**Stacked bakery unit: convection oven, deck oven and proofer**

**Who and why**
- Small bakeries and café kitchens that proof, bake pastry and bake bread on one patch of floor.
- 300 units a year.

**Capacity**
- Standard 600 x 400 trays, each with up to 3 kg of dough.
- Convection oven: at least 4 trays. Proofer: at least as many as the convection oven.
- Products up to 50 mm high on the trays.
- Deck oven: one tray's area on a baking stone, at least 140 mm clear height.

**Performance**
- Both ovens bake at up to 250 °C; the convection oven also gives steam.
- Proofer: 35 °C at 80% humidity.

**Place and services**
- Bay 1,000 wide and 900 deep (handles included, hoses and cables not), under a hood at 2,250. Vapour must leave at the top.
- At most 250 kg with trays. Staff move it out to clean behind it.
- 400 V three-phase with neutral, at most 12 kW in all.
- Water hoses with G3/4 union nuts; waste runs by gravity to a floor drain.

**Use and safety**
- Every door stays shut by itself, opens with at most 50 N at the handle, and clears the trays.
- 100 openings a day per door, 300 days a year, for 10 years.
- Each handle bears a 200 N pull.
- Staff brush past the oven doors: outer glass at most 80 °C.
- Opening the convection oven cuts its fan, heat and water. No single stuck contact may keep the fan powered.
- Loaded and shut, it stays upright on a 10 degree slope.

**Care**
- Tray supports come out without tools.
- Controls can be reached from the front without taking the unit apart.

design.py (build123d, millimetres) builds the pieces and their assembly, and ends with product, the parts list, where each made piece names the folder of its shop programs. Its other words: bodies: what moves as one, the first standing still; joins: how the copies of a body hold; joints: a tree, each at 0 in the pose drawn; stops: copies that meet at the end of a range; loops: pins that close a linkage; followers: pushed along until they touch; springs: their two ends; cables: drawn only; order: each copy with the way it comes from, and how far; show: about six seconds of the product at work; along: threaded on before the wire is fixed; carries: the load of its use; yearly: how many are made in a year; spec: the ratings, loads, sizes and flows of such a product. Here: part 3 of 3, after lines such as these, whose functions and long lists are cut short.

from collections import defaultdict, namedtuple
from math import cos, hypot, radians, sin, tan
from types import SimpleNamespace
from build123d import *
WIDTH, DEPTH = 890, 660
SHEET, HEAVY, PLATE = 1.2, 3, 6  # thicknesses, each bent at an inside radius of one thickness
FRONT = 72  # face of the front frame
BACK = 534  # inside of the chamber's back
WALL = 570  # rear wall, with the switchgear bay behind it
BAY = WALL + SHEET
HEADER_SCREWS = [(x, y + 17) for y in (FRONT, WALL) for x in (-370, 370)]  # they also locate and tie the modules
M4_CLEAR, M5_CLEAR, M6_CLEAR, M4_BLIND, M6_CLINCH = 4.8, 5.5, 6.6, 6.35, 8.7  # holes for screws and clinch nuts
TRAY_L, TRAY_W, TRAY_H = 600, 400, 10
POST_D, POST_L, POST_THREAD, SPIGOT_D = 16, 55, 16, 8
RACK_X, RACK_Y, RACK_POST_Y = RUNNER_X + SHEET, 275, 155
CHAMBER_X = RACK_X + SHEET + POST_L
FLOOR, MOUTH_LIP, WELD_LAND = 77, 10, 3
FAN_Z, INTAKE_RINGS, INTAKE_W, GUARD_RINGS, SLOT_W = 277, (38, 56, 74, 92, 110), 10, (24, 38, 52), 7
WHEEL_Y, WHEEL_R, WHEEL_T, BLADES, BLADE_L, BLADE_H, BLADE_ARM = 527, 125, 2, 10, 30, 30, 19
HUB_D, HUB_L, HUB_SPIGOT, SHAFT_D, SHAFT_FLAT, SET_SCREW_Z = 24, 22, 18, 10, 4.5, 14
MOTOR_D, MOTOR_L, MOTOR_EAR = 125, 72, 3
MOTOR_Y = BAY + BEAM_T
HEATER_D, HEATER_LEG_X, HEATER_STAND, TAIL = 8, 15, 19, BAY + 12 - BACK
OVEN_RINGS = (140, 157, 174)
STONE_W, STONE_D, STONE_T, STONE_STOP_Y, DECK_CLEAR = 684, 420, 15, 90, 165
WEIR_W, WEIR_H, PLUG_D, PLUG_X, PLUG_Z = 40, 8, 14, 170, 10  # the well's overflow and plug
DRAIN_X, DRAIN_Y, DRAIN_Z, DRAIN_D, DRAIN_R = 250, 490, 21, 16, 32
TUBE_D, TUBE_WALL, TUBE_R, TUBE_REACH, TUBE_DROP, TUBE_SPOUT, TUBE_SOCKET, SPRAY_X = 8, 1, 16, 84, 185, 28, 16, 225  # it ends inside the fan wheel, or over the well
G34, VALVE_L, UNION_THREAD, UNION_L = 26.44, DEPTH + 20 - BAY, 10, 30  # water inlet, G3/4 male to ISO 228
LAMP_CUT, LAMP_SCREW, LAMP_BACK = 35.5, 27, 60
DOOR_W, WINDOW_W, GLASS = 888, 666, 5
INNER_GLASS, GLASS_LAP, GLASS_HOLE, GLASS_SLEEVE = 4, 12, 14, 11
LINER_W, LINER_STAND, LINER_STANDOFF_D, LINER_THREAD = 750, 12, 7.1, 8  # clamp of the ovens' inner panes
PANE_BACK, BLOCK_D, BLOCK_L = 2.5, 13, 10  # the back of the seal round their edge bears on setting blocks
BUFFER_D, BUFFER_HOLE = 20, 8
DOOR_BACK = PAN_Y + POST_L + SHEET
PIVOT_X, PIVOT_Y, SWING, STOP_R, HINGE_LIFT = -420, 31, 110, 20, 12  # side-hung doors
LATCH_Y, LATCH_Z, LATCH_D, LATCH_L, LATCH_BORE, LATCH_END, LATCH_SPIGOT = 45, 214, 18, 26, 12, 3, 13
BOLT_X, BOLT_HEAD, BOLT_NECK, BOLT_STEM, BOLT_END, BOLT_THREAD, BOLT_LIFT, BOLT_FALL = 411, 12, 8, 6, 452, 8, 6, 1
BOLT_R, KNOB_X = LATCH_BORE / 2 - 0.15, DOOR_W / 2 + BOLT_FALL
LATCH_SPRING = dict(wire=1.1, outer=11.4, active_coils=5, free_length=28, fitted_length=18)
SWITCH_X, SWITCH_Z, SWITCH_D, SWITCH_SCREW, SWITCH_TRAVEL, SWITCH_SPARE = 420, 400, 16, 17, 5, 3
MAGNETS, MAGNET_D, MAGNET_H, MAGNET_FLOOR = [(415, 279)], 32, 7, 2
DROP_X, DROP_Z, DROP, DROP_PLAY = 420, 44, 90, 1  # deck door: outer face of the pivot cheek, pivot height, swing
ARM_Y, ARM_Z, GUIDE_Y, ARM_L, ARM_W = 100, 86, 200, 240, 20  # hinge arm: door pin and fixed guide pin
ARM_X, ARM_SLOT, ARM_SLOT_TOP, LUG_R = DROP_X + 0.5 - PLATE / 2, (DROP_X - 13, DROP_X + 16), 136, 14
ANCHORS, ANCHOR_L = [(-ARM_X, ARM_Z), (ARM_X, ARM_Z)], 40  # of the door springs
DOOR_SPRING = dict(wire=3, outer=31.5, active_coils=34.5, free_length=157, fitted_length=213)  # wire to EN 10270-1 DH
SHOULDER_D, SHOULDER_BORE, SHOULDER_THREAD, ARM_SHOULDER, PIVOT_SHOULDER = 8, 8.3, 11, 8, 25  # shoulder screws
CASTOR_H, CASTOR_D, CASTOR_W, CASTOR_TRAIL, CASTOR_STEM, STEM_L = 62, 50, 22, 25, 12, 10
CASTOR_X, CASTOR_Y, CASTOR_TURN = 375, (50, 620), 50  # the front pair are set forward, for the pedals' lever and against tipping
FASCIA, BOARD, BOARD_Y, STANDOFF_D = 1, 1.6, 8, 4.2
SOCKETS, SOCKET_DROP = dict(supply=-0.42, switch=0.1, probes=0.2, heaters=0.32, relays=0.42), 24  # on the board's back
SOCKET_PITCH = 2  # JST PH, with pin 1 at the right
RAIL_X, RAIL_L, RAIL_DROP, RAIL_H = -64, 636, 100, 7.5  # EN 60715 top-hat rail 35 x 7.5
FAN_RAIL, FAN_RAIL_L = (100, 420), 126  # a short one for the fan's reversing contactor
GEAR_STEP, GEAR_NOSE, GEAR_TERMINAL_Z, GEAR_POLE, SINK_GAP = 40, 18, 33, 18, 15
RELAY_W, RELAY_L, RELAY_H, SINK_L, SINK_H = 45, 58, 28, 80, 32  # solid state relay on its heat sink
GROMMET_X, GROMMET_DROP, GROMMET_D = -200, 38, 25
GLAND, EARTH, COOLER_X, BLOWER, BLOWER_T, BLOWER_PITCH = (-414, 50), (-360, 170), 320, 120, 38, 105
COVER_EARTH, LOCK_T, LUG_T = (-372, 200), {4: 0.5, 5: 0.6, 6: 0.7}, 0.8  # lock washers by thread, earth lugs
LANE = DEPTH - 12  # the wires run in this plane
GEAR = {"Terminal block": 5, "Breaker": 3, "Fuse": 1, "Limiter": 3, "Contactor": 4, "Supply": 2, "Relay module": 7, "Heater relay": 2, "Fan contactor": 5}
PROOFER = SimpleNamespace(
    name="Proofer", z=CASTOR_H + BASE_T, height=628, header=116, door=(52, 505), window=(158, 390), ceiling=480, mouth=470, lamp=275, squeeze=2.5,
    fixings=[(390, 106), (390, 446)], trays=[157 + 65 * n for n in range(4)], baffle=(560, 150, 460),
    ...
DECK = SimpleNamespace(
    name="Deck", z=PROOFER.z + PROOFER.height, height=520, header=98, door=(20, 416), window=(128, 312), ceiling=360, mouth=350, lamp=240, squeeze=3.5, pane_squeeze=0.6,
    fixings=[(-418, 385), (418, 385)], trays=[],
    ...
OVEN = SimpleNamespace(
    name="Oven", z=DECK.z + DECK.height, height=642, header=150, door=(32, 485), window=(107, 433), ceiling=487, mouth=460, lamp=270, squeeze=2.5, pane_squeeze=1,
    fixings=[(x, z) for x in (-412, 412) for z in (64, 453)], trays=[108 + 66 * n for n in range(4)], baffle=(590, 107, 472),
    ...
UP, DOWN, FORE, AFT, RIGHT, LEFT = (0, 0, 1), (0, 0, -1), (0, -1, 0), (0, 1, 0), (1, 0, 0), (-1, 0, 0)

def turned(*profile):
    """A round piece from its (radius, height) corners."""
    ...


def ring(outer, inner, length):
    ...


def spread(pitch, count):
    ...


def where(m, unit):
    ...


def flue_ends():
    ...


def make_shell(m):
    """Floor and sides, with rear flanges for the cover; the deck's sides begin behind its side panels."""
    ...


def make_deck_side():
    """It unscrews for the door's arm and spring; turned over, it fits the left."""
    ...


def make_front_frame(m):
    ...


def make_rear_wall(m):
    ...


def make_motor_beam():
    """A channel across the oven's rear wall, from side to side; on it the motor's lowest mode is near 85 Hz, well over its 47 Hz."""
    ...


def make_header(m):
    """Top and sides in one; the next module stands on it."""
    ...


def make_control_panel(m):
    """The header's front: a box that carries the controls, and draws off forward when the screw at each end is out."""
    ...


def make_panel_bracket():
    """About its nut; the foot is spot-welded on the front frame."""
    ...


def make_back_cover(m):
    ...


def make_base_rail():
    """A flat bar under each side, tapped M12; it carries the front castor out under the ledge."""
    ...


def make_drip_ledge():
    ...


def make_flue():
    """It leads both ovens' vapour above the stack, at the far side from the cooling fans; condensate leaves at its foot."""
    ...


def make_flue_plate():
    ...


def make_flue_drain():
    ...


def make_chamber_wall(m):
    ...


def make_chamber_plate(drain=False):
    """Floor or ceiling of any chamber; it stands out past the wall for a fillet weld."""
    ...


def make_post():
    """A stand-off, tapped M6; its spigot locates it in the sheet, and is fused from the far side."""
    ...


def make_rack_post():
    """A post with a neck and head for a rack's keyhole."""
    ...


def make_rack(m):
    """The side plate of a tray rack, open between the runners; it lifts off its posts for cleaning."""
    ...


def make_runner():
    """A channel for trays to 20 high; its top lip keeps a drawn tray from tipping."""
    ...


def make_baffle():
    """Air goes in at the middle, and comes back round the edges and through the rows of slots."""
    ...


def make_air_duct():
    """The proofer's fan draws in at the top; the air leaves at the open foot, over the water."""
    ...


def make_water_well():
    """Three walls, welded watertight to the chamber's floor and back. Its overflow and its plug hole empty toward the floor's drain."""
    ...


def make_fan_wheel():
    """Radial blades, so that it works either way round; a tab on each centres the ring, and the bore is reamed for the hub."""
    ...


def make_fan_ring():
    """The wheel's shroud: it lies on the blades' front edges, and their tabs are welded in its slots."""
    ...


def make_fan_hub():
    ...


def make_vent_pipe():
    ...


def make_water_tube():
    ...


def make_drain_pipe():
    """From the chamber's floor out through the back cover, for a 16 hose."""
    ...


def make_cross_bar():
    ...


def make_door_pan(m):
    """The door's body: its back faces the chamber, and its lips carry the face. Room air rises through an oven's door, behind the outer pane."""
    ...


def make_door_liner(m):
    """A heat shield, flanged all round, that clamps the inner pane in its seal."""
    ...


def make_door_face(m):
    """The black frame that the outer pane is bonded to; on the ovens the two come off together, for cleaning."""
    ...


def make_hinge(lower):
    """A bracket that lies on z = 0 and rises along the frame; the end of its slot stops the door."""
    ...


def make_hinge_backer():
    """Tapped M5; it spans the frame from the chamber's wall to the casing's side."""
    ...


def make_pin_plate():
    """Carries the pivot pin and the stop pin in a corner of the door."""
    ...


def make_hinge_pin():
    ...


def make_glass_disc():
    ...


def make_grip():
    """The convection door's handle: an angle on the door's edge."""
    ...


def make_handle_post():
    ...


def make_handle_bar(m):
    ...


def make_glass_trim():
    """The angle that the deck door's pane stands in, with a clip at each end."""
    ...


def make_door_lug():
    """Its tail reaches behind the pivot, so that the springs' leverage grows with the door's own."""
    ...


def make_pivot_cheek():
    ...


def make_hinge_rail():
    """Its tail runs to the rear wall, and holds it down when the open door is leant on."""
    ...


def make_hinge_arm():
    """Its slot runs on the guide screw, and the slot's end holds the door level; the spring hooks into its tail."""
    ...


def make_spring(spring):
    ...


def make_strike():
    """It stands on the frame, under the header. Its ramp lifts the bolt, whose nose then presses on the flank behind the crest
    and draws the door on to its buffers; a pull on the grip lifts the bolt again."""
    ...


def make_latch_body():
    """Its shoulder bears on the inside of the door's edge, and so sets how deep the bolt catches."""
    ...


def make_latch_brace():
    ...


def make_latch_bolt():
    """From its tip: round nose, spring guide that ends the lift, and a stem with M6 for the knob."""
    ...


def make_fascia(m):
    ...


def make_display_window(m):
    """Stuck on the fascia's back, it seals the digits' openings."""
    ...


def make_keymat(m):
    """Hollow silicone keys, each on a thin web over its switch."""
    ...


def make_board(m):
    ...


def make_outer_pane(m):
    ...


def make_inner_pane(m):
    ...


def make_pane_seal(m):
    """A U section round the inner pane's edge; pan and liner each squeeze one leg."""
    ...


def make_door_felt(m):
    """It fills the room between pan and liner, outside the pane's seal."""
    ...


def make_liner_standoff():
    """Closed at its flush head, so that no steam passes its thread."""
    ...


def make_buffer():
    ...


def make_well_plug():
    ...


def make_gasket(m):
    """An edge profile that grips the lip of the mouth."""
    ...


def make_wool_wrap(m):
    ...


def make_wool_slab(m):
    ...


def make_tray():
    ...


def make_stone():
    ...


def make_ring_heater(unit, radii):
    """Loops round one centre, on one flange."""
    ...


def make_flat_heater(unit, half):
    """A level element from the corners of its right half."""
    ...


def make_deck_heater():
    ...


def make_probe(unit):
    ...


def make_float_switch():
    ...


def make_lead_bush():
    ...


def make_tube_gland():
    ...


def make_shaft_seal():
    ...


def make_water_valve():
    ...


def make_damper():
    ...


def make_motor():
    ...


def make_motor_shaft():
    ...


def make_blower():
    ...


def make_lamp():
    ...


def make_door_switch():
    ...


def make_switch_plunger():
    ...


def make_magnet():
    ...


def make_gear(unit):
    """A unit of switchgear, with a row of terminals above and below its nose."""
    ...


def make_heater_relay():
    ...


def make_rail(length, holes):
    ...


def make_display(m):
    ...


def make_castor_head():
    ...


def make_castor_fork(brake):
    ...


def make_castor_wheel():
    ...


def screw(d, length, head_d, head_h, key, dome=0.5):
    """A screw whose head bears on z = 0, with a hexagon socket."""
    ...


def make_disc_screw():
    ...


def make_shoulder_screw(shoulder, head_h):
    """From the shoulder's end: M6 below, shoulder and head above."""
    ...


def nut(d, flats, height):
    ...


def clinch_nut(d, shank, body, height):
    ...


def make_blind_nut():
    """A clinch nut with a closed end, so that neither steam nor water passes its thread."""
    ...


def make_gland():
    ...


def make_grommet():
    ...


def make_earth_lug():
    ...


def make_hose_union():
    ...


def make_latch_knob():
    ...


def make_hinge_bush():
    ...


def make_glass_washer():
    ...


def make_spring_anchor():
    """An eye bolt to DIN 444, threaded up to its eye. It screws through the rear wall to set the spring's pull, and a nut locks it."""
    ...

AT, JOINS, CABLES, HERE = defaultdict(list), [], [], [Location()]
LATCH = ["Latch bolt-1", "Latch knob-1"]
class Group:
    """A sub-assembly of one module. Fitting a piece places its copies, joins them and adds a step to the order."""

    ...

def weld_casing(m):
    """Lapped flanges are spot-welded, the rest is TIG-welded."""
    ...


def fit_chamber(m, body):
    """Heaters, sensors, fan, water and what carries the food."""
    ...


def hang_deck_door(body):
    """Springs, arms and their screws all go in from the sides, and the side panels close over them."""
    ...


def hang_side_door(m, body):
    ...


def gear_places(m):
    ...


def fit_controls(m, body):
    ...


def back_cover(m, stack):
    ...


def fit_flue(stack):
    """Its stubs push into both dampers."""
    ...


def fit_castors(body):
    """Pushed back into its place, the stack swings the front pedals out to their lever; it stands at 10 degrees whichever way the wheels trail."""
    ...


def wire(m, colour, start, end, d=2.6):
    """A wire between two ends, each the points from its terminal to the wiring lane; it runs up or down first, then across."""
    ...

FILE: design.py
def wire_module(m):
    """Mains: cord, terminal block, breaker, contactor, heater relay, heater, neutral. The contactor's coil is fed through the limiter
    and a relay, which the board drops when the oven is off, too hot or open; in the convection oven also through the door switch.
    Fan: fuse, the contactor's fourth pole, one half of the interlocked fan contactor, motor. The wheel coasts to rest before it reverses."""
    def end(x, y, z):
        return [(x, y, z), (x, LANE, z)]

    def pole(unit, n, row, copy=0):
        x, level = FAN_RAIL if unit == "Fan contactor" else ([at for name, at in gear_places(m) if name == unit][copy], m.height - RAIL_DROP)
        depth, z = (SINK_H + RELAY_H, RELAY_L / 2 - 7) if unit == "Heater relay" else (GEAR_STEP, GEAR_TERMINAL_Z)
        return end(x + spread(GEAR_POLE, GEAR[unit])[n], BAY + RAIL_H + depth + GEAR_NOSE * (abs(row) < 1), level + row * z)

    def coil(unit, n):
        """Its two terminals lie on the contactor's nose."""
        return [pole(unit, n, row) for row in (0.5, -0.5)]

    def pair(unit, apart, depth, rise=0):
        return [[end(x + side * apart, BAY + depth, z + rise) for side in (-1, 1)] for x, z in where(m, unit)]

    def load(live, ends):
        wire(m, "brown", live, ends[0])
        wire(m, "blue", neutral, ends[1])

    def socket(name, n):
        x, z = m.panel[0] + SOCKETS[name] * m.panel[2] + n, m.panel[1] - SOCKET_DROP
        return [(x, BOARD_Y + BOARD, z), (x, 35, z), (GROMMET_X + n, FRONT - 15, loom), (GROMMET_X + n, FRONT + 25, loom)]

    def to_board(start, name, n, d=1.6, colour=None):
        wire(m, colour or ("black" if n < 0 else "red"), start, socket(name, n) + aft(n), d)

    def aft(n):
        return [(GROMMET_X + n, WALL - 25, loom), (GROMMET_X + n, BAY + 25, loom), (GROMMET_X + n, LANE, loom)]

    loom, neutral, cord = m.height - GROMMET_DROP, pole("Terminal block", 3, 1), (GLAND[0], DEPTH - 30, GLAND[1])
    out = DEPTH + 90 + m.z / 30
    wire(m, "black", [cord, (GLAND[0], out, GLAND[1])], [(GLAND[0], out + 200, 7 - m.z), (GLAND[0], out, 7 - m.z)], 14)  # it goes on to a wall isolator
    for n, colour in enumerate(("brown", "black", "grey", "blue", "green")):
        if m is not PROOFER or n not in (1, 2):
            wire(m, colour, pole("Terminal block", n, -1), [cord, (GLAND[0] + 25, DEPTH - 40, GLAND[1] + 10), (GLAND[0] + 50, LANE, GLAND[1] + 30)], 3.4)
    wire(m, "green", pole("Terminal block", 4, 1), end(EARTH[0] + 15, BAY + LOCK_T[5] + 5, EARTH[1]), 3.4)
    wire(m, "green", pole("Terminal block", 4, 1), end(COVER_EARTH[0] + 15, DEPTH - LOCK_T[5] - 5, COVER_EARTH[1]))
    fused = pole("Fuse", 0, -1)
    wire(m, "brown", pole("Terminal block", 0, 1), pole("Fuse", 0, 1))
    for unit in ("Limiter", "Supply"):
        load(fused, [pole(unit, 0, 1), pole(unit, 1, 1)])
    for n, probe in enumerate(pair("Limiter probe", 3, 16)[0], 1):
        wire(m, "white", pole("Limiter", n, -1), probe, 1.6)
    for n in (0, 1):
        to_board(pole("Supply", n, -1), "supply", 2 * n - 1)
        wire(m, ("black", "red")[n], pole("Supply", n, -1), pole("Relay module", n + 1, 1), 1.6)  # 0 V and 5 V for the relays' coils
    sensors = [core for ends in pair("Probe", 3, 16)[::-1] for core in zip(ends, ("black", "red"))]  # minus and plus; type K extension wire, as to the limiter
    for x, z in where(m, "Climate probe"):
        sensors += zip([end(x + side, BAY + 16, z) for side in spread(3, 3)], ("black", "white", "red"))  # 0 V, data and 5 V
    for pin, (terminal, colour) in zip(spread(SOCKET_PITCH, len(sensors)), sensors):
        to_board(terminal, "probes", pin, colour=colour)
    to_board(pole("Relay module", 4, 1), "relays", 0, 5)  # 5 V and a core for each input
    loads = [[[(CHAMBER_X + LAMP_BACK, RACK_Y + y, m.lamp), (WIDTH / 2 - 12, RACK_Y + y, m.lamp + 20), (WIDTH / 2 - 20, RACK_Y + y, loom - 20),
               (WIDTH / 2 - 60, RACK_Y + 40, loom), (GROMMET_X + 30, WALL - 80, loom)] + aft(y) for y in (-5, 5)]]
    loads += pair("Water valve", 8, 52, 35) + pair("Damper", 8, 52, -52)
    if m is PROOFER:
        wire(m, "brown", pole("Limiter", 0, -1), pole("Relay module", 0, 1))
        (x, z), = where(m, "Lead bush")
        loads += pair("Air heater", HEATER_LEG_X, 12) + pair("Water heater", HEATER_LEG_X, 12)
        loads += [[[(-BLOWER / 2, BACK - 30, z + n), (x, BACK - 25, z + n), (x, BACK, z + n), (x, BAY + 20, z + n), (x, LANE, z + n)] for n in (-2, 2)]]
        for n, terminal in zip((-1, 1), pair("Float switch", 3, 12)[0]):
            to_board(terminal, "switch", n)
    else:
        wire(m, "brown", fused, pole("Relay module", 0, 1))
        chain = pole("Limiter", 0, -1), pole("Relay module", m.relays - 1, 1)  # the last relay has a feed of its own
        if m is DECK:
            wire(m, "brown", *chain)
        load(pole("Relay module", m.relays - 1, -1), coil("Contactor", 3))
        x, z = COOLER_X - BLOWER / 2, m.height - RAIL_DROP
        loads += [[[(x, LANE, z + n), (x - 15, LANE, z + n)] for n in (-8, 8)]]  # the cooling fan runs until the oven has cooled
        heaters = pair("Deck heater", HEATER_LEG_X, 12) + [ends for r in OVEN_RINGS for ends in pair("Ring heater", HEATER_LEG_X, 12, OVEN_RINGS[1] - r)]
        plus, *outputs = spread(SOCKET_PITCH, len(heaters) + 1)[::-1]
        for n, heater in enumerate(heaters):
            wire(m, "brown", pole("Terminal block", n, 1), pole("Breaker", n, 1))
            wire(m, "brown", pole("Breaker", n, -1), pole("Contactor", n, -1))
            wire(m, "brown", pole("Contactor", n, 1), pole("Heater relay", 0, 1, n))
            load(pole("Heater relay", 0, -1, n), heater)
            to_board(pole("Heater relay", 1, 1, n), "heaters", plus)
            to_board(pole("Heater relay", 1, -1, n), "heaters", outputs[n], colour="black")
    if m is OVEN:
        common, *windings = [end(x, MOTOR_Y + MOTOR_L, FAN_Z + z) for x, z in ((-10, 40), (10, 40), (25, 25))]
        wire(m, "brown", fused, pole("Contactor", 3, -1))
        wire(m, "blue", neutral, common)
        for n, winding in zip((0, 3), windings):  # one for each direction
            wire(m, "brown", pole("Fan contactor", n, 1), pole("Contactor", 3, 1))
            wire(m, "brown", pole("Fan contactor", n, -1), winding)
            loads += [coil("Fan contactor", n + 1)]
        for n, terminal in zip((-1, 1), chain):  # one pole of the door switch tells the board, the other breaks the coil's feed
            x = SWITCH_X + 3 * n
            wire(m, "white", [(x, FRONT + 36, SWITCH_Z + 4), (x, FRONT + 70, SWITCH_Z + 20), (x, FRONT + 70, loom - 30), (x - 50, FRONT + 70, loom),
                              (GROMMET_X + 40, FRONT + 60, loom)], socket("switch", n), 1.6)
            wire(m, "brown", terminal, [(x, FRONT + 36, SWITCH_Z - 4), (x, FRONT + 90, SWITCH_Z + 12), (x, FRONT + 90, loom - 30), (x - 50, FRONT + 90, loom),
                                        (GROMMET_X + 30, WALL - 80, loom)] + aft(7.5 * n))
    for n, ends in enumerate(loads):
        load(pole("Relay module", n, -1), ends)


CASTORS, STACK = [], Group(PROOFER, "stack")
for m in (PROOFER, DECK, OVEN):
    module, STACK.m = weld_casing(m), m
    fit_chamber(m, module)
    hang_deck_door(module) if m is DECK else hang_side_door(m, module)
    fit_controls(m, module)
    wire_module(m)
    if m is PROOFER:
        fit_castors(module)
    STACK.take(module, UP)
    if m is not PROOFER:
        STACK.fit("Header screw", [Pos(x, y, SHEET) for x, y in HEADER_SCREWS[2:]], UP, 20)
    back_cover(m, STACK)
fit_flue(STACK)


def copies(name, piece):
    return [place * piece for place in AT[name]]


if __name__ == "__main__":
    assembly = Compound(children=[
        *copies("Oven shell", make_shell(OVEN)),  # Oven shell
        *copies("Deck shell", make_shell(DECK)),  # Deck shell
        *copies("Proofer shell", make_shell(PROOFER)),  # Proofer shell
        *copies("Oven front frame", make_front_frame(OVEN)),  # Oven front frame
        *copies("Deck front frame", make_front_frame(DECK)),  # Deck front frame
        *copies("Proofer front frame", make_front_frame(PROOFER)),  # Proofer front frame
        *copies("Oven rear wall", make_rear_wall(OVEN)),  # Oven rear wall
        *copies("Deck rear wall", make_rear_wall(DECK)),  # Deck rear wall
        *copies("Proofer rear wall", make_rear_wall(PROOFER)),  # Proofer rear wall
        *copies("Oven header", make_header(OVEN)),  # Oven header
        *copies("Deck header", make_header(DECK)),  # Deck header
        *copies("Proofer header", make_header(PROOFER)),  # Proofer header
        *copies("Oven control panel", make_control_panel(OVEN)),  # Oven control panel
        *copies("Deck control panel", make_control_panel(DECK)),  # Deck control panel
        *copies("Proofer control panel", make_control_panel(PROOFER)),  # Proofer control panel
        *copies("Panel bracket", make_panel_bracket()),  # Panel bracket
        *copies("Deck side", make_deck_side()),  # Deck side
        *copies("Oven back cover", make_back_cover(OVEN)),  # Oven back cover
        *copies("Deck back cover", make_back_cover(DECK)),  # Deck back cover
        *copies("Proofer back cover", make_back_cover(PROOFER)),  # Proofer back cover
        *copies("Oven chamber wall", make_chamber_wall(OVEN)),  # Oven chamber wall
        *copies("Deck chamber wall", make_chamber_wall(DECK)),  # Deck chamber wall
        *copies("Proofer chamber wall", make_chamber_wall(PROOFER)),  # Proofer chamber wall
        *copies("Oven door pan", make_door_pan(OVEN)),  # Oven door pan
        *copies("Deck door pan", make_door_pan(DECK)),  # Deck door pan
        *copies("Proofer door pan", make_door_pan(PROOFER)),  # Proofer door pan
        *copies("Oven door face", make_door_face(OVEN)),  # Oven door face
        *copies("Deck door face", make_door_face(DECK)),  # Deck door face
        *copies("Proofer door face", make_door_face(PROOFER)),  # Proofer door face
        *copies("Oven door liner", make_door_liner(OVEN)),  # Oven door liner
        *copies("Deck door liner", make_door_liner(DECK)),  # Deck door liner
        *copies("Oven door felt", make_door_felt(OVEN)),  # Oven door felt
        *copies("Deck door felt", make_door_felt(DECK)),  # Deck door felt
        *copies("Oven pane seal", make_pane_seal(OVEN)),  # Oven pane seal
        *copies("Deck pane tape", make_pane_seal(DECK)),  # Deck pane tape
        *copies("Setting block", ring(BLOCK_D, LINER_STANDOFF_D + 0.3, BLOCK_L)),  # Setting block
        *copies("Oven fascia", make_fascia(OVEN)),  # Oven fascia
        *copies("Deck fascia", make_fascia(DECK)),  # Deck fascia
        *copies("Proofer fascia", make_fascia(PROOFER)),  # Proofer fascia
        *copies("Oven keymat", make_keymat(OVEN)),  # Oven keymat
        *copies("Deck keymat", make_keymat(DECK)),  # Deck keymat
        *copies("Proofer keymat", make_keymat(PROOFER)),  # Proofer keymat
        *copies("Oven board", make_board(OVEN)),  # Oven board
        *copies("Deck board", make_board(DECK)),  # Deck board
        *copies("Proofer board", make_board(PROOFER)),  # Proofer board
        *copies("Oven outer pane", make_outer_pane(OVEN)),  # Oven outer pane
        *copies("Deck outer pane", make_outer_pane(DECK)),  # Deck outer pane
        *copies("Proofer outer pane", make_outer_pane(PROOFER)),  # Proofer outer pane
        *copies("Oven inner pane", make_inner_pane(OVEN)),  # Oven inner pane
        *copies("Deck inner pane", make_inner_pane(DECK)),  # Deck inner pane
        *copies("Proofer inner pane", make_inner_pane(PROOFER)),  # Proofer inner pane
        *copies("Oven gasket", make_gasket(OVEN)),  # Oven gasket
        *copies("Deck gasket", make_gasket(DECK)),  # Deck gasket
        *copies("Proofer gasket", make_gasket(PROOFER)),  # Proofer gasket
        *copies("Oven rack", make_rack(OVEN)),  # Oven rack
        *copies("Proofer rack", make_rack(PROOFER)),  # Proofer rack
        *copies("Deck handle bar", make_handle_bar(DECK)),  # Deck handle bar
        *copies("Proofer handle bar", make_handle_bar(PROOFER)),  # Proofer handle bar
        *copies("Oven wool wrap", make_wool_wrap(OVEN)),  # Oven wool wrap
        *copies("Deck wool wrap", make_wool_wrap(DECK)),  # Deck wool wrap
        *copies("Oven wool slab", make_wool_slab(OVEN)),  # Oven wool slab
        *copies("Deck wool slab", make_wool_slab(DECK)),  # Deck wool slab
        *copies("Base rail", make_base_rail()),  # Base rail
        *copies("Flue", make_flue()),  # Flue
        *copies("Flue plate", make_flue_plate()),  # Flue plate
        *copies("Flue drain", make_flue_drain()),  # Flue drain
        *copies("Drip ledge", make_drip_ledge()),  # Drip ledge
        *copies("Chamber plate", make_chamber_plate()),  # Chamber plate
        *copies("Drain floor", make_chamber_plate(drain=True)),  # Drain floor
        *copies("Drain pipe", make_drain_pipe()),  # Drain pipe
        *copies("Post", make_post()),  # Post
        *copies("Rack post", make_rack_post()),  # Rack post
        *copies("Runner", make_runner()),  # Runner
        *copies("Baffle", make_baffle()),  # Baffle
        *copies("Air duct", make_air_duct()),  # Air duct
        *copies("Water well", make_water_well()),  # Water well
        *copies("Fan wheel", make_fan_wheel()),  # Fan wheel
        *copies("Fan hub", make_fan_hub()),  # Fan hub
        *copies("Fan ring", make_fan_ring()),  # Fan ring
        *copies("Motor beam", make_motor_beam()),  # Motor beam
        *copies("Shaft seal", make_shaft_seal()),  # Shaft seal
        *copies("Well plug", make_well_plug()),  # Well plug
        *copies("Buffer", make_buffer()),  # Buffer
        *copies("Vent pipe", make_vent_pipe()),  # Vent pipe
        *copies("Water tube", make_water_tube()),  # Water tube
        *copies("Cross bar", make_cross_bar()),  # Cross bar
        *copies("Hinge pin", make_hinge_pin()),  # Hinge pin
        *copies("Glass disc", make_glass_disc()),  # Glass disc
        *copies("Grip", make_grip()),  # Grip
        *copies("Handle post", make_handle_post()),  # Handle post
        *copies("Glass trim", make_glass_trim()),  # Glass trim
        *copies("Door lug", make_door_lug()),  # Door lug
        *copies("Pivot cheek", make_pivot_cheek()),  # Pivot cheek
        *copies("Hinge rail", make_hinge_rail()),  # Hinge rail
        *copies("Hinge arm", make_hinge_arm()),  # Hinge arm
        *copies("Strike", make_strike()),  # Strike
        *copies("Latch body", make_latch_body()),  # Latch body
        *copies("Latch brace", make_latch_brace()),  # Latch brace
        *copies("Hinge backer", make_hinge_backer()),  # Hinge backer
        *copies("Pin plate", make_pin_plate()),  # Pin plate
        *copies("Latch bolt", make_latch_bolt()),  # Latch bolt
        *copies("Tray", make_tray()),  # Tray
        *copies("Stone", make_stone()),  # Stone
        *copies("Deck heater", make_deck_heater()),  # Deck heater
        *copies("Float switch", make_float_switch()),  # Float switch
        *copies("Lead bush", make_lead_bush()),  # Lead bush
        *copies("Tube gland", make_tube_gland()),  # Tube gland
        *copies("Water valve", make_water_valve()),  # Water valve
        *copies("Damper", make_damper()),  # Damper
        *copies("Motor", make_motor()),  # Motor
        *copies("Motor shaft", make_motor_shaft()),  # Motor shaft
        *copies("Lamp", make_lamp()),  # Lamp
        *copies("Door switch", make_door_switch()),  # Door switch
        *copies("Switch plunger", make_switch_plunger()),  # Switch plunger
        *copies("Magnet", make_magnet()),  # Magnet
        *copies("Magnet pad", ring(20, 4.3, FRONT - DOOR_BACK - MAGNET_H)),  # Magnet pad
        *copies("Rail", make_rail(RAIL_L, 3)),  # Rail
        *copies("Fan rail", make_rail(FAN_RAIL_L, 2)),  # Fan rail
        *copies("Castor head", make_castor_head()),  # Castor head
        *copies("Castor wheel", make_castor_wheel()),  # Castor wheel
        *copies("Disc screw", make_disc_screw()),  # Disc screw
        *copies("Grommet", make_grommet()),  # Grommet
        *copies("Spring anchor", make_spring_anchor()),  # Spring anchor
        *copies("Lower hinge", make_hinge(lower=True)),  # Lower hinge
        *copies("Upper hinge", make_hinge(lower=False)),  # Upper hinge
        *copies("Door spring", make_spring(DOOR_SPRING)),  # Door spring
        *copies("Latch spring", make_spring(LATCH_SPRING)),  # Latch spring
        *copies("Ring heater", make_ring_heater("Ring heater", OVEN_RINGS)),  # Ring heater
        *copies("Air heater", make_flat_heater("Air heater", [(HEATER_LEG_X, 12), (150, 12), (150, 42)])),  # Air heater
        *copies("Water heater", make_flat_heater("Water heater", [(HEATER_LEG_X, 30), (90, 30), (90, 105)])),  # Water heater
        *copies("Probe", make_probe("Probe")),  # Probe
        *copies("Limiter probe", make_probe("Limiter probe")),  # Limiter probe
        *copies("Climate probe", make_probe("Climate probe")),  # Climate probe
        *copies("Terminal block", make_gear("Terminal block")),  # Terminal block
        *copies("Breaker", make_gear("Breaker")),  # Breaker
        *copies("Fuse", make_gear("Fuse")),  # Fuse
        *copies("Limiter", make_gear("Limiter")),  # Limiter
        *copies("Contactor", make_gear("Contactor")),  # Contactor
        *copies("Fan contactor", make_gear("Fan contactor")),  # Fan contactor
        *copies("Supply", make_gear("Supply")),  # Supply
        *copies("Relay module", make_gear("Relay module")),  # Relay module
        *copies("Heater relay", make_heater_relay()),  # Heater relay
        *copies("Duct fan", make_blower()),  # Duct fan
        *copies("Cooling fan", make_blower()),  # Cooling fan
        *copies("Display", make_display(OVEN)),  # Display

        *copies("Display window", make_display_window(OVEN)),  # Display window
        *copies("Large display", make_display(PROOFER)),  # Large display
        *copies("Large display window", make_display_window(PROOFER)),  # Large display window
        *copies("Braked fork", make_castor_fork(brake=True)),  # Braked fork
        *copies("Castor fork", make_castor_fork(brake=False)),  # Castor fork
        *copies("Cable gland", make_gland()),  # Cable gland
        *copies("Gland nut", nut(25, 32, 6)),  # Gland nut
        *copies("Lock nut M4", nut(4, 7, 5)),  # Lock nut M4
        *copies("Nut M5", nut(5, 8, 4.7)),  # Nut M5
        *copies("Nut M6", nut(6, 10, 5.2)),  # Nut M6
        *copies("Blind nut", make_blind_nut()),  # Blind nut
        *copies("Clinch nut M6", clinch_nut(6, M6_CLINCH, 11, 4)),  # Clinch nut M6
        *copies("Standoff", ring(STANDOFF_D, 3, BOARD_Y)),  # Standoff
        *copies("Liner standoff", make_liner_standoff()),  # Liner standoff
        *copies("Fan screw", screw(4, 50, 8, 3.1, 2.5, 1.5)),  # Fan screw
        *copies("Screw M4", screw(4, 8, 7.6, 2.2, 2.5, 1.8)),  # Screw M4
        *copies("Long screw M4", screw(4, 10, 7.6, 2.2, 2.5, 1.8)),  # Long screw M4
        *copies("Motor screw", screw(4, 12, 7.6, 2.2, 2.5, 1.8)),  # Motor screw
        *copies("Screw M5", screw(5, 12, 9.5, 2.75, 3, 2.2)),  # Screw M5
        *copies("Button screw", screw(6, 12, 10.5, 3.3, 4, 2.7)),  # Button screw
        *copies("Header screw", screw(6, 12, 10, 6, 5)),  # Header screw
        *copies("Handle screw", screw(6, 65, 10, 6, 5)),  # Handle screw
        *copies("Board screw", screw(3, 6, 5.6, 2.4, 2, 1.2)),  # Board screw
        *copies("Strike screw", screw(5, 10, 22, 15, 4, 3)),  # Strike screw
        *copies("Set screw", turned((0, -8), (1.9, -8), (2.5, -7.4), (2.5, 0), (0, 0))),  # Set screw
        *copies("Arm screw", make_shoulder_screw(ARM_SHOULDER, 5.5)),  # Arm screw
        *copies("Guide screw", make_shoulder_screw(ARM_SHOULDER, 5.5)),  # Guide screw
        *copies("Pivot screw", make_shoulder_screw(PIVOT_SHOULDER, 3)),  # Pivot screw
        *copies("Lock washer M4", ring(8, 4.3, LOCK_T[4])),  # Lock washer M4
        *copies("Lock washer M5", ring(10, 5.3, LOCK_T[5])),  # Lock washer M5
        *copies("Lock washer M6", ring(11, 6.4, LOCK_T[6])),  # Lock washer M6
        *copies("Earth stud", turned((0, 0), (2.5, 0), (2.5, 15.4), (1.9, 16), (0, 16))),  # Earth stud
        *copies("Earth lug", make_earth_lug()),  # Earth lug
        *copies("Hose union", make_hose_union()),  # Hose union
        *copies("Latch knob", make_latch_knob()),  # Latch knob
        *copies("Hinge bush", make_hinge_bush()),  # Hinge bush
        *copies("Glass washer", make_glass_washer()),  # Glass washer
    ])


# ---------------------------------------------------------------- product

def made(name, material, finish, **more):
    return {name: {"folder": name.lower().replace(" ", "_"), "material": material, "finish": finish, **more}}


def bought(name, text, material, finish, grams=None, *threads, **more):
    return {name: {"bought": text, "material": material, "finish": finish, **({"grams": grams} if grams else {}), **({"threads": threads} if threads else {}), **more}}


def thread(male, d, pitch, start, end):
    return {"male": male, "d": d, "pitch": pitch, "from": (0, 0, start), "to": (0, 0, end)}


S304, S430, STEEL, BLACK = "stainless steel 304", "stainless steel 430", "stainless steel", "black plastic"
CASTOR = "low swivel castor 50 x 22, black nylon wheel, stem M12 x 10 with locking patch, 150 kg, the front pair with wheel and swivel lock, pedal cut to 50, and a push-on lever"
MOTOR = "oven fan motor 230 V 250 W 2800 rpm, reversible, with capacitor and thermal cut-out, shaft 10 with flat"
DOOR_SWITCH = "door switch with sprung plunger, 2 poles with reinforced insulation between, stroke 8, switching after 2, 250 V 5 A, 150 C"
SHOULDER = "hardened shoulder screw 8 x {}, M6 with locking patch, nickel-plated"
SEALS = {"silicone": "hollow oven door seal, silicone edge profile, 300 C, 10 N/m, joined to a ring",
         "glass-fibre felt": "hollow oven door seal, braided glass fibre on an edge clip, 550 C, 10 N/m, joined to a ring"}
entries = [
    *[made(f"{m.name} {part}", material, finish) for m in (OVEN, DECK, PROOFER) for part, material, finish in (
        ("shell", S430, STEEL), ("front frame", S304, STEEL), ("rear wall", S430, STEEL), ("header", S430, STEEL), ("back cover", S430, STEEL),
        ("control panel", S430, STEEL), ("chamber wall", S304, STEEL), ("door pan", S430, STEEL), ("door face", S430, "#17181d paint"), ("fascia", "PC V0", "#38363c plastic"),
        ("keymat", "silicone", "#74747a rubber" if m is PROOFER else "#f0dc1e rubber"), ("board", "FR4", "green"))],
    *[made(name, S304, STEEL) for name in (
        "Oven rack", "Proofer rack", "Base rail", "Drip ledge", "Chamber plate", "Runner", "Baffle", "Air duct", "Water well", "Fan wheel",
        "Vent pipe", "Water tube", "Cross bar", "Hinge pin", "Glass disc", "Grip", "Glass trim", "Hinge arm", "Latch body", "Lower hinge", "Upper hinge",
        "Fan hub", "Door lug", "Pivot cheek", "Hinge rail", "Strike", "Latch brace", "Hinge backer", "Pin plate",
        "Drain floor", "Drain pipe", "Rack post", "Fan ring", "Flue", "Flue plate", "Flue drain", "Panel bracket")],
    *[made(name, S430, STEEL) for name in ("Deck side", "Oven door liner", "Deck door liner", "Motor beam")],
    *[made(name, "PC V0", "clear") for name in ("Display window", "Large display window")],
    made("Post", S304, STEEL, threads=[thread(False, 6, 1, POST_L, POST_L - POST_THREAD)]),
    made("Latch bolt", "phosphor bronze", "bronze"),
    made("Handle post", "aluminium 6061-T6", "#17181d paint"),
    *[made(f"{m.name} handle bar", "aluminium 6063-T6", "#17181d paint") for m in (DECK, PROOFER)],
    made("Door spring", "spring steel", "zinc steel"),
    made("Latch spring", "stainless spring steel 301", STEEL),
    *[entry for m in (OVEN, DECK, PROOFER) for entry in (
        bought(f"{m.name} outer pane", f"grey toughened glass {DOOR_W} x {m.door[1] - m.door[0] - 1} x {GLASS}, drilled", "glass", "#17181d clear"),
        bought(f"{m.name} inner pane", f"heat-reflecting toughened glass {WINDOW_W + 2 * GLASS_LAP} x {m.window[1] - m.window[0] + 2 * GLASS_LAP} x {INNER_GLASS}", "glass", "clear"))],
    *[bought(f"{m.name} gasket", SEALS[material], material, "dark grey rubber", 150) for m, material in ((OVEN, "silicone"), (DECK, "glass-fibre felt"), (PROOFER, "silicone"))],
    *[entry for m, wrap, slab in ((OVEN, 4000, 1080), (DECK, 3700, 810)) for entry in (
        bought(f"{m.name} wool wrap", "rock wool blanket, 80 kg/m3, 650 C, cut to size", "mineral wool", "#b8a865", wrap),
        bought(f"{m.name} wool slab", "rock wool slab, 80 kg/m3, 650 C, cut to size", "mineral wool", "#b8a865", slab))],
    *[bought(f"{m.name} door felt", "needled glass-fibre felt 12 thick, 550 C, cut to size", "glass-fibre felt", "dark grey", 90) for m in (OVEN, DECK)],
    bought("Oven pane seal", f"hollow oven glass seal, food-grade silicone U profile for {INNER_GLASS} glass, 300 C, 100 N/m, vulcanised to a frame", "silicone", "dark grey rubber", 160),
    bought("Deck pane tape", f"glass-fibre felt U tape for {INNER_GLASS} glass, 550 C, cut to length", "glass-fibre felt", "dark grey", 50),
    bought("Setting block", f"steatite spacer bush {BLOCK_D} x {BLOCK_L}, bore {LINER_STANDOFF_D + 0.3:.1f}", "ceramic", "white", 2.5),
    bought("Liner standoff", f"blind self-clinching standoff M4 x {LINER_STAND}, hardened, for a {LINER_STANDOFF_D} hole", STEEL, STEEL, None,
           thread(False, 4, 0.7, LINER_STAND, LINER_STAND - LINER_THREAD)),
    bought("Buffer", f"push-in silicone buffer {BUFFER_D}, for a hole of {BUFFER_HOLE}, 250 C", "silicone", "black rubber", 3),
    bought("Well plug", f"silicone pull plug for a hole of {PLUG_D}", "silicone", "dark grey rubber", 3),
    bought("Shaft seal", f"flanged oven shaft seal with floating sprung graphite ring, for a shaft of {SHAFT_D}, 400 C", S304, STEEL, 45),
    bought("Tray", "baking tray 600 x 400 x 10, aluminium", "aluminium", "aluminium", 800),
    bought("Stone", f"cordierite baking stone {STONE_W} x {STONE_D} x {STONE_T}", "ceramic", "#c9bfa8", 8100),
    bought("Ring heater", "tubular ring heating element, 3 x 230 V 1800 W, with sealed flange", S304, "dark grey", 1100),
    bought("Deck heater", "tubular heating element 230 V 1800 W, with sealed flange", S304, "dark grey", 1100),
    bought("Air heater", "tubular heating element 230 V 600 W, with sealed flange", S304, "dark grey", 300),
    bought("Water heater", "tubular immersion heating element 230 V 500 W, with sealed flange and boil-dry cut-out", S304, STEEL, 200),
    bought("Probe", "type K thermocouple probe 4 x 35, insulated junction, with sealed flange", S304, STEEL, 30),
    bought("Limiter probe", "type K thermocouple probe 4 x 35, insulated junction, with sealed flange", S304, STEEL, 30),
    bought("Climate probe", "temperature and humidity sensor probe 10 x 35, 5 V, with sealed flange", S304, STEEL, 40),
    bought("Float switch", "side-mounted float switch, with sealed flange", S304, STEEL, 60),
    bought("Lead bush", "sealed lead-through bush, with flange", "silicone", "dark grey rubber", 10),
    bought("Tube gland", "flanged gland with floating graphite packing for 8 tube, 450 C", S304, STEEL, 25),
    bought("Water valve", "water solenoid valve 230 V 8 W, 10 bar, G3/4 male inlet, regulator 0.1 l/min, compression outlet 8", "brass", "brass", 300,
           thread(True, G34, 1.814, VALVE_L - 12, VALVE_L)),
    bought("Damper", "motorised butterfly damper 38, 230 V 4 W, spring return, with flexible socket and relief flap", S304, STEEL, 400),
    bought("Motor", MOTOR, "steel", "zinc steel", 4200), bought("Motor shaft", MOTOR, STEEL, STEEL, 55),
    bought("Duct fan", "mains axial fan 120 x 120 x 38, 230 V 20 W, all metal, IP55", "aluminium", "black", 550),
    bought("Cooling fan", "mains axial fan 120 x 120 x 38, 230 V 20 W, 160 m3/h", "aluminium", "black", 550),
    bought("Lamp", "screw-fixed oven lamp fitting with bulb E14 230 V 25 W, glass dome and gasket, 300 C", "glass", "clear", 90),
    bought("Door switch", DOOR_SWITCH, "PPS-GF40", BLACK, 15), bought("Switch plunger", DOOR_SWITCH, "PPS-GF40", BLACK, 1),
    bought("Magnet", f"ferrite pot magnet {MAGNET_D} x {MAGNET_H}, counterbored, 72 N (45 N on the door's sheet)", "steel", "nickel", 27),
    bought("Magnet pad", "silicone washer 4.3 x 20 x 3", "silicone", "dark grey rubber", 1),  # drawn as its screw squeezes it
    *[bought(name, f"DIN rail 35 x 7.5 x {length}", "steel", "zinc steel") for name, length in (("Rail", RAIL_L), ("Fan rail", FAN_RAIL_L))],
    *[bought(name, text + ", for DIN rail", "PA6-GF30 V0", "light grey plastic", grams) for name, text, grams in (
        ("Terminal block", "distribution terminal block, 5 poles, 6 mm2, 450 V 41 A", 120), ("Breaker", "circuit breaker, 3 poles, 400 V 10 A", 350),
        ("Fuse", "fuse holder with fuse 10 x 38, 230 V 6 A", 70), ("Limiter", "safety temperature limiter (thermal cut-out) 230 V 10 A, set to 280 C (convection oven), 340 C (deck) or 85 C (proofer), manual reset", 200),
        ("Fan contactor", "reversing contactor pair, mechanically and electrically interlocked, AC-3 9 A, 1.1 kW single-phase, coils 230 V", 390),
        ("Contactor", "contactor, 4 poles, 400 V 25 A, AC-3 9 A, coil 230 V", 350), ("Supply", "enclosed power supply 230 V to 5 V 15 W", 120),
        ("Relay module", "relay module, 8 slim relays 230 V 6 A, coils 5 V, opto-coupled inputs", 200), ("Heater relay", "solid state relay 25 A on a low heat sink of 3.5 K/W, 230 V, control 3 to 32 V DC", 260))],
    bought("Display", "flat 4-digit SMD LED display module, digits 10 high at 10 pitch, 5 V, two-wire bus", "PC", "#241c20 plastic", 12),
    bought("Large display", "flat 4-digit white SMD LED display module, digits 20 high at 19 pitch, 5 V, two-wire bus", "PC", "white plastic", 20),
    bought("Castor head", CASTOR, "steel", "zinc steel", 60, thread(True, 12, 1.75, 0, STEM_L)),
    bought("Castor fork", CASTOR, "steel", "zinc steel", 90), bought("Braked fork", CASTOR, "steel", "zinc steel", 110), bought("Castor wheel", CASTOR, "PA6", BLACK, 45),
    bought("Cable gland", "cable gland M25 x 1.5, cable 9 to 17 mm, nylon, IP68", "PA6", "light grey plastic", 19, thread(True, 25, 1.5, 0, -9)),
    bought("Gland nut", "locknut M25 x 1.5, nylon", "PA6", "light grey plastic", 3, thread(False, 25, 1.5, 0, 6)),
    bought("Grommet", "rubber grommet for a 25 hole", "silicone", "black rubber", 2),
    bought("Hinge bush", "PTFE-lined bronze flange bearing, bore 12, outside 14, 7 long", "bronze", "bronze", 4),
    bought("Glass washer", "PTFE shoulder washer M6 x 26", "PTFE", "white plastic", 2),
    bought("Latch knob", "knob 22 x 10, brass insert M6", "bakelite", BLACK, 6, thread(False, 6, 1, 0, BOLT_END - KNOB_X)),  # it jams on the stem's end
    bought("Strike screw", "socket screw M5 x 10 with locking patch, moulded black head 22", STEEL, BLACK, 8, thread(True, 5, 0.8, 0, -10)),
    *[bought(name, text, "alloy steel 42CrMo4", "nickel", None, thread(True, 6, 1, 0, -SHOULDER_THREAD)) for name, text in (
        ("Arm screw", SHOULDER.format(ARM_SHOULDER)), ("Guide screw", SHOULDER.format(ARM_SHOULDER)), ("Pivot screw", "low-head " + SHOULDER.format(PIVOT_SHOULDER)))],
    bought("Spring anchor", f"eye bolt DIN 444 form LB, long thread, M6 x {ANCHOR_L}", STEEL, STEEL, None, thread(True, 6, 1, -10, 21)),
    bought("Earth lug", "crimp ring terminal M5 for the earth wire", "copper", "tin"),
    bought("Hose union", "G3/4 union nut with washer, crimped on the inlet hose", "PA6-GF30", "white plastic", 15, thread(False, G34, 1.814, 0, UNION_THREAD)),
    *[bought(f"Lock washer M{d}", f"toothed lock washer DIN 6798 M{d}", STEEL, STEEL) for d in LOCK_T],
    bought("Blind nut", "closed-end self-clinching nut M4, hardened, for a 6.35 hole", STEEL, STEEL, None, thread(False, 4, 0.7, -0.9, 7)),
    bought("Fan screw", "pan head screw DIN 7985 M4 x 50", STEEL, STEEL, None, thread(True, 4, 0.7, 0, -50)),
    bought("Set screw", "self-locking set screw M5 x 8, knurled cup point", STEEL, STEEL, None, thread(True, 5, 0.8, 0, -8)),
    {"Handle screw": {"bought": "ISO4762 M6x65", "material": STEEL, "finish": "black"}},
    *[{name: {"bought": size, "material": STEEL, "finish": STEEL}} for name, size in (
        ("Screw M4", "ISO7380 M4x8"), ("Long screw M4", "ISO7380 M4x10"), ("Nut M6", "ISO4032 M6"), ("Clinch nut M6", "CLINCH M6"), ("Standoff", "STANDOFF M3x8"),
        ("Motor screw", "ISO7380 M4x12"), ("Lock nut M4", "ISO10511 M4"), ("Nut M5", "ISO4032 M5"),
        ("Screw M5", "ISO7380 M5x12"), ("Button screw", "ISO7380 M6x12"), ("Header screw", "ISO4762 M6x12"),
        ("Disc screw", "ISO10642 M6x25"), ("Board screw", "ISO7045 M3x6"), ("Earth stud", "STUD M5x16"))],
]


def point(m, x, y, z):
    return [x, y, m.z + z]


def joint(name, kind, at, axis, span=None, on="frame", **more):
    return {"name": name, "type": kind, "on": on, "moves": name, "at": at, "axis": axis, **({"range": span} if span else {}), **more}


TRAIL = Vector(CASTOR_TRAIL, 0).rotate(Axis.Z, CASTOR_TURN)
ARMS = [("left arm", -ARM_X, 1), ("right arm", ARM_X, 2)]

product = {
    "name": "Stacked bakery oven: convection oven, deck oven and proofer",
    "yearly": 300,
    "pieces": {name: entry for group in entries for name, entry in group.items()},
    "bodies": {
        "frame": [], "oven door": OVEN.door_copies, "deck door": DECK.door_copies, "proofer door": PROOFER.door_copies,
        **{name: [f"Hinge arm-{n}", f"Arm screw-{n}"] for name, _, n in ARMS}, "fan": ["Motor shaft-1", "Fan wheel-1", "Fan hub-1", "Fan ring-1", "Set screw-1"],
        "latch": LATCH, "door switch": ["Switch plunger-1"], "tray": ["Tray-7"],
        **{f"{part} {n}": [name] for n, castor in enumerate(CASTORS, 1) for part, name in zip(("swivel", "wheel"), castor[3:])}},
    "joins": JOINS,
    "joints": [
        joint("oven door", "hinge", point(OVEN, PIVOT_X, PIVOT_Y, OVEN.door[0]), DOWN, [0, SWING], holds_by=["Latch bolt-1", "Strike-1"]),
        joint("proofer door", "hinge", point(PROOFER, PIVOT_X, PIVOT_Y, PROOFER.door[0]), DOWN, [0, SWING], holds_by=["Magnet-1", "Proofer door pan-1"]),
        joint("deck door", "hinge", point(DECK, 0, PIVOT_Y, DROP_Z), RIGHT, [0, DROP]),
        *[joint(name, "hinge", point(DECK, x, ARM_Y, ARM_Z), RIGHT, on="deck door") for name, x, _ in ARMS],
        joint("fan", "hinge", point(OVEN, 0, WHEEL_Y, FAN_Z), FORE),
        joint("tray", "slide", point(OVEN, 0, FRONT, OVEN.trays[2]), FORE, [0, TRAY_W], after={"oven door": SWING}, comes_out=True, lifts_off=True),
        joint("latch", "slide", point(OVEN, BOLT_X, LATCH_Y, LATCH_Z), RIGHT, [-BOLT_FALL, BOLT_LIFT], on="oven door"),
        joint("door switch", "slide", point(OVEN, SWITCH_X, FRONT, SWITCH_Z), FORE, [-SWITCH_SPARE, SWITCH_TRAVEL]),
        *[entry for n, (x, y, *_) in enumerate(CASTORS, 1) for entry in (  # the pedals of the front pair lock both joints
            joint(f"swivel {n}", "hinge", [x, y, CASTOR_H], UP),
            joint(f"wheel {n}", "hinge", [x + TRAIL.X, y + TRAIL.Y, CASTOR_D / 2], list(TRAIL.rotate(Axis.Z, 90).normalized()), on=f"swivel {n}"))]],
    "loops": [{"between": [name, "frame"], "type": "slot", "at": point(DECK, x, GUIDE_Y, ARM_Z), "axis": RIGHT, "along": AFT} for name, x, _ in ARMS],
    "stops": [
        *[{"joint": door, "at": SWING, "between": [f"Hinge pin-{pin}", hinge]} for door, pin, hinge in (
            ("proofer door", 2, "Lower hinge-1"), ("proofer door", 4, "Upper hinge-1"), ("oven door", 6, "Lower hinge-2"), ("oven door", 8, "Upper hinge-2"))],
        *[{"joint": "deck door", "at": DROP, "between": [f"Hinge arm-{n}", f"Guide screw-{n}"]} for _, _, n in ARMS],
        *[{"joint": f"{door} door", "at": 0, "between": [f"{door.title()} door pan-1", f"Buffer-{n}"]} for door, n in (("deck", 1), ("deck", 2), ("oven", 3), ("oven", 4))],
        {"joint": "latch", "at": -BOLT_FALL, "between": ["Latch knob-1", "Latch body-1"]},
        {"joint": "latch", "at": BOLT_LIFT, "between": ["Latch bolt-1", "Latch body-1"]}],
    "followers": [{"joint": "door switch", "between": ["Switch plunger-1", "Oven door pan-1"], "toward": 1},
                  {"joint": "latch", "between": ["Latch bolt-1", "Strike-1"], "toward": -1}],
    "springs": [
        {"copy": "Latch spring-1", "from": ["latch", point(OVEN, BOLT_X + BOLT_HEAD, LATCH_Y, LATCH_Z)], "to": ["oven door", point(OVEN, DOOR_W / 2 - LATCH_END, LATCH_Y, LATCH_Z)]},
        *[{"copy": f"Door spring-{n}", "from": [name, point(DECK, x, ARM_Y + ARM_L, ARM_Z)],
           "to": ["frame", point(DECK, x, ARM_Y + ARM_L + DOOR_SPRING["fitted_length"], ARM_Z)]} for name, x, n in ARMS]],
    "cables": CABLES,
    "order": STACK.steps,
    "carries": [{"on": ["Stone-1"], "newtons": 100}, {"on": ["Tray-7"], "newtons": 30}, {"on": ["Tray-1"], "newtons": 30}],
    "spec": {
        "size": [WIDTH, None, flue_ends()[1]], "grams": 260000, "volts": 400, "watts": 10600,
        "hot": {"Ring heater-1": 600, "Deck heater-1": 600, "Deck heater-2": 600, "Air heater-1": 310, "Water heater-1": 100,
                **{f"Heater relay-{n + 1}": 70 for n in range(len(AT["Heater relay"]))}},
        "mates": [["Water valve-1", "G3/4"], ["Water valve-2", "G3/4"]],
        "flows": [
            *[{"of": "water", "bar": 3, "bore": 5, "in": point(m, x, DEPTH + 15, z), "out": point(m, x - across, BAY - TUBE_REACH + TUBE_SPOUT - 5, z - down)}
              for m, across, down in ((OVEN, TUBE_DROP, 0), (PROOFER, 0, TUBE_DROP)) for x, z in where(m, "Water valve")],
            *[{"of": "water", "bar": 0, "bore": 12, "in": point(m, DRAIN_X, DRAIN_Y, FLOOR - DRAIN_D), "out": point(m, DRAIN_X, DEPTH, DRAIN_Z)} for m in (OVEN, PROOFER)]]},
    "show": [
        {"move": {"proofer door": 90, "oven door": SWING}, "seconds": 1.2}, {"move": {"tray": 240}, "seconds": 0.7}, {"move": {"tray": 0}, "seconds": 0.7},
        {"move": {"proofer door": 0, "oven door": 0}, "seconds": 1},
        {"move": {"deck door": DROP}, "seconds": 0.7}, {"move": {"deck door": 0}, "seconds": 0.7},
        {"light": True, "move": {"fan": 1440}, "seconds": 1.3, "steady": True}],
}
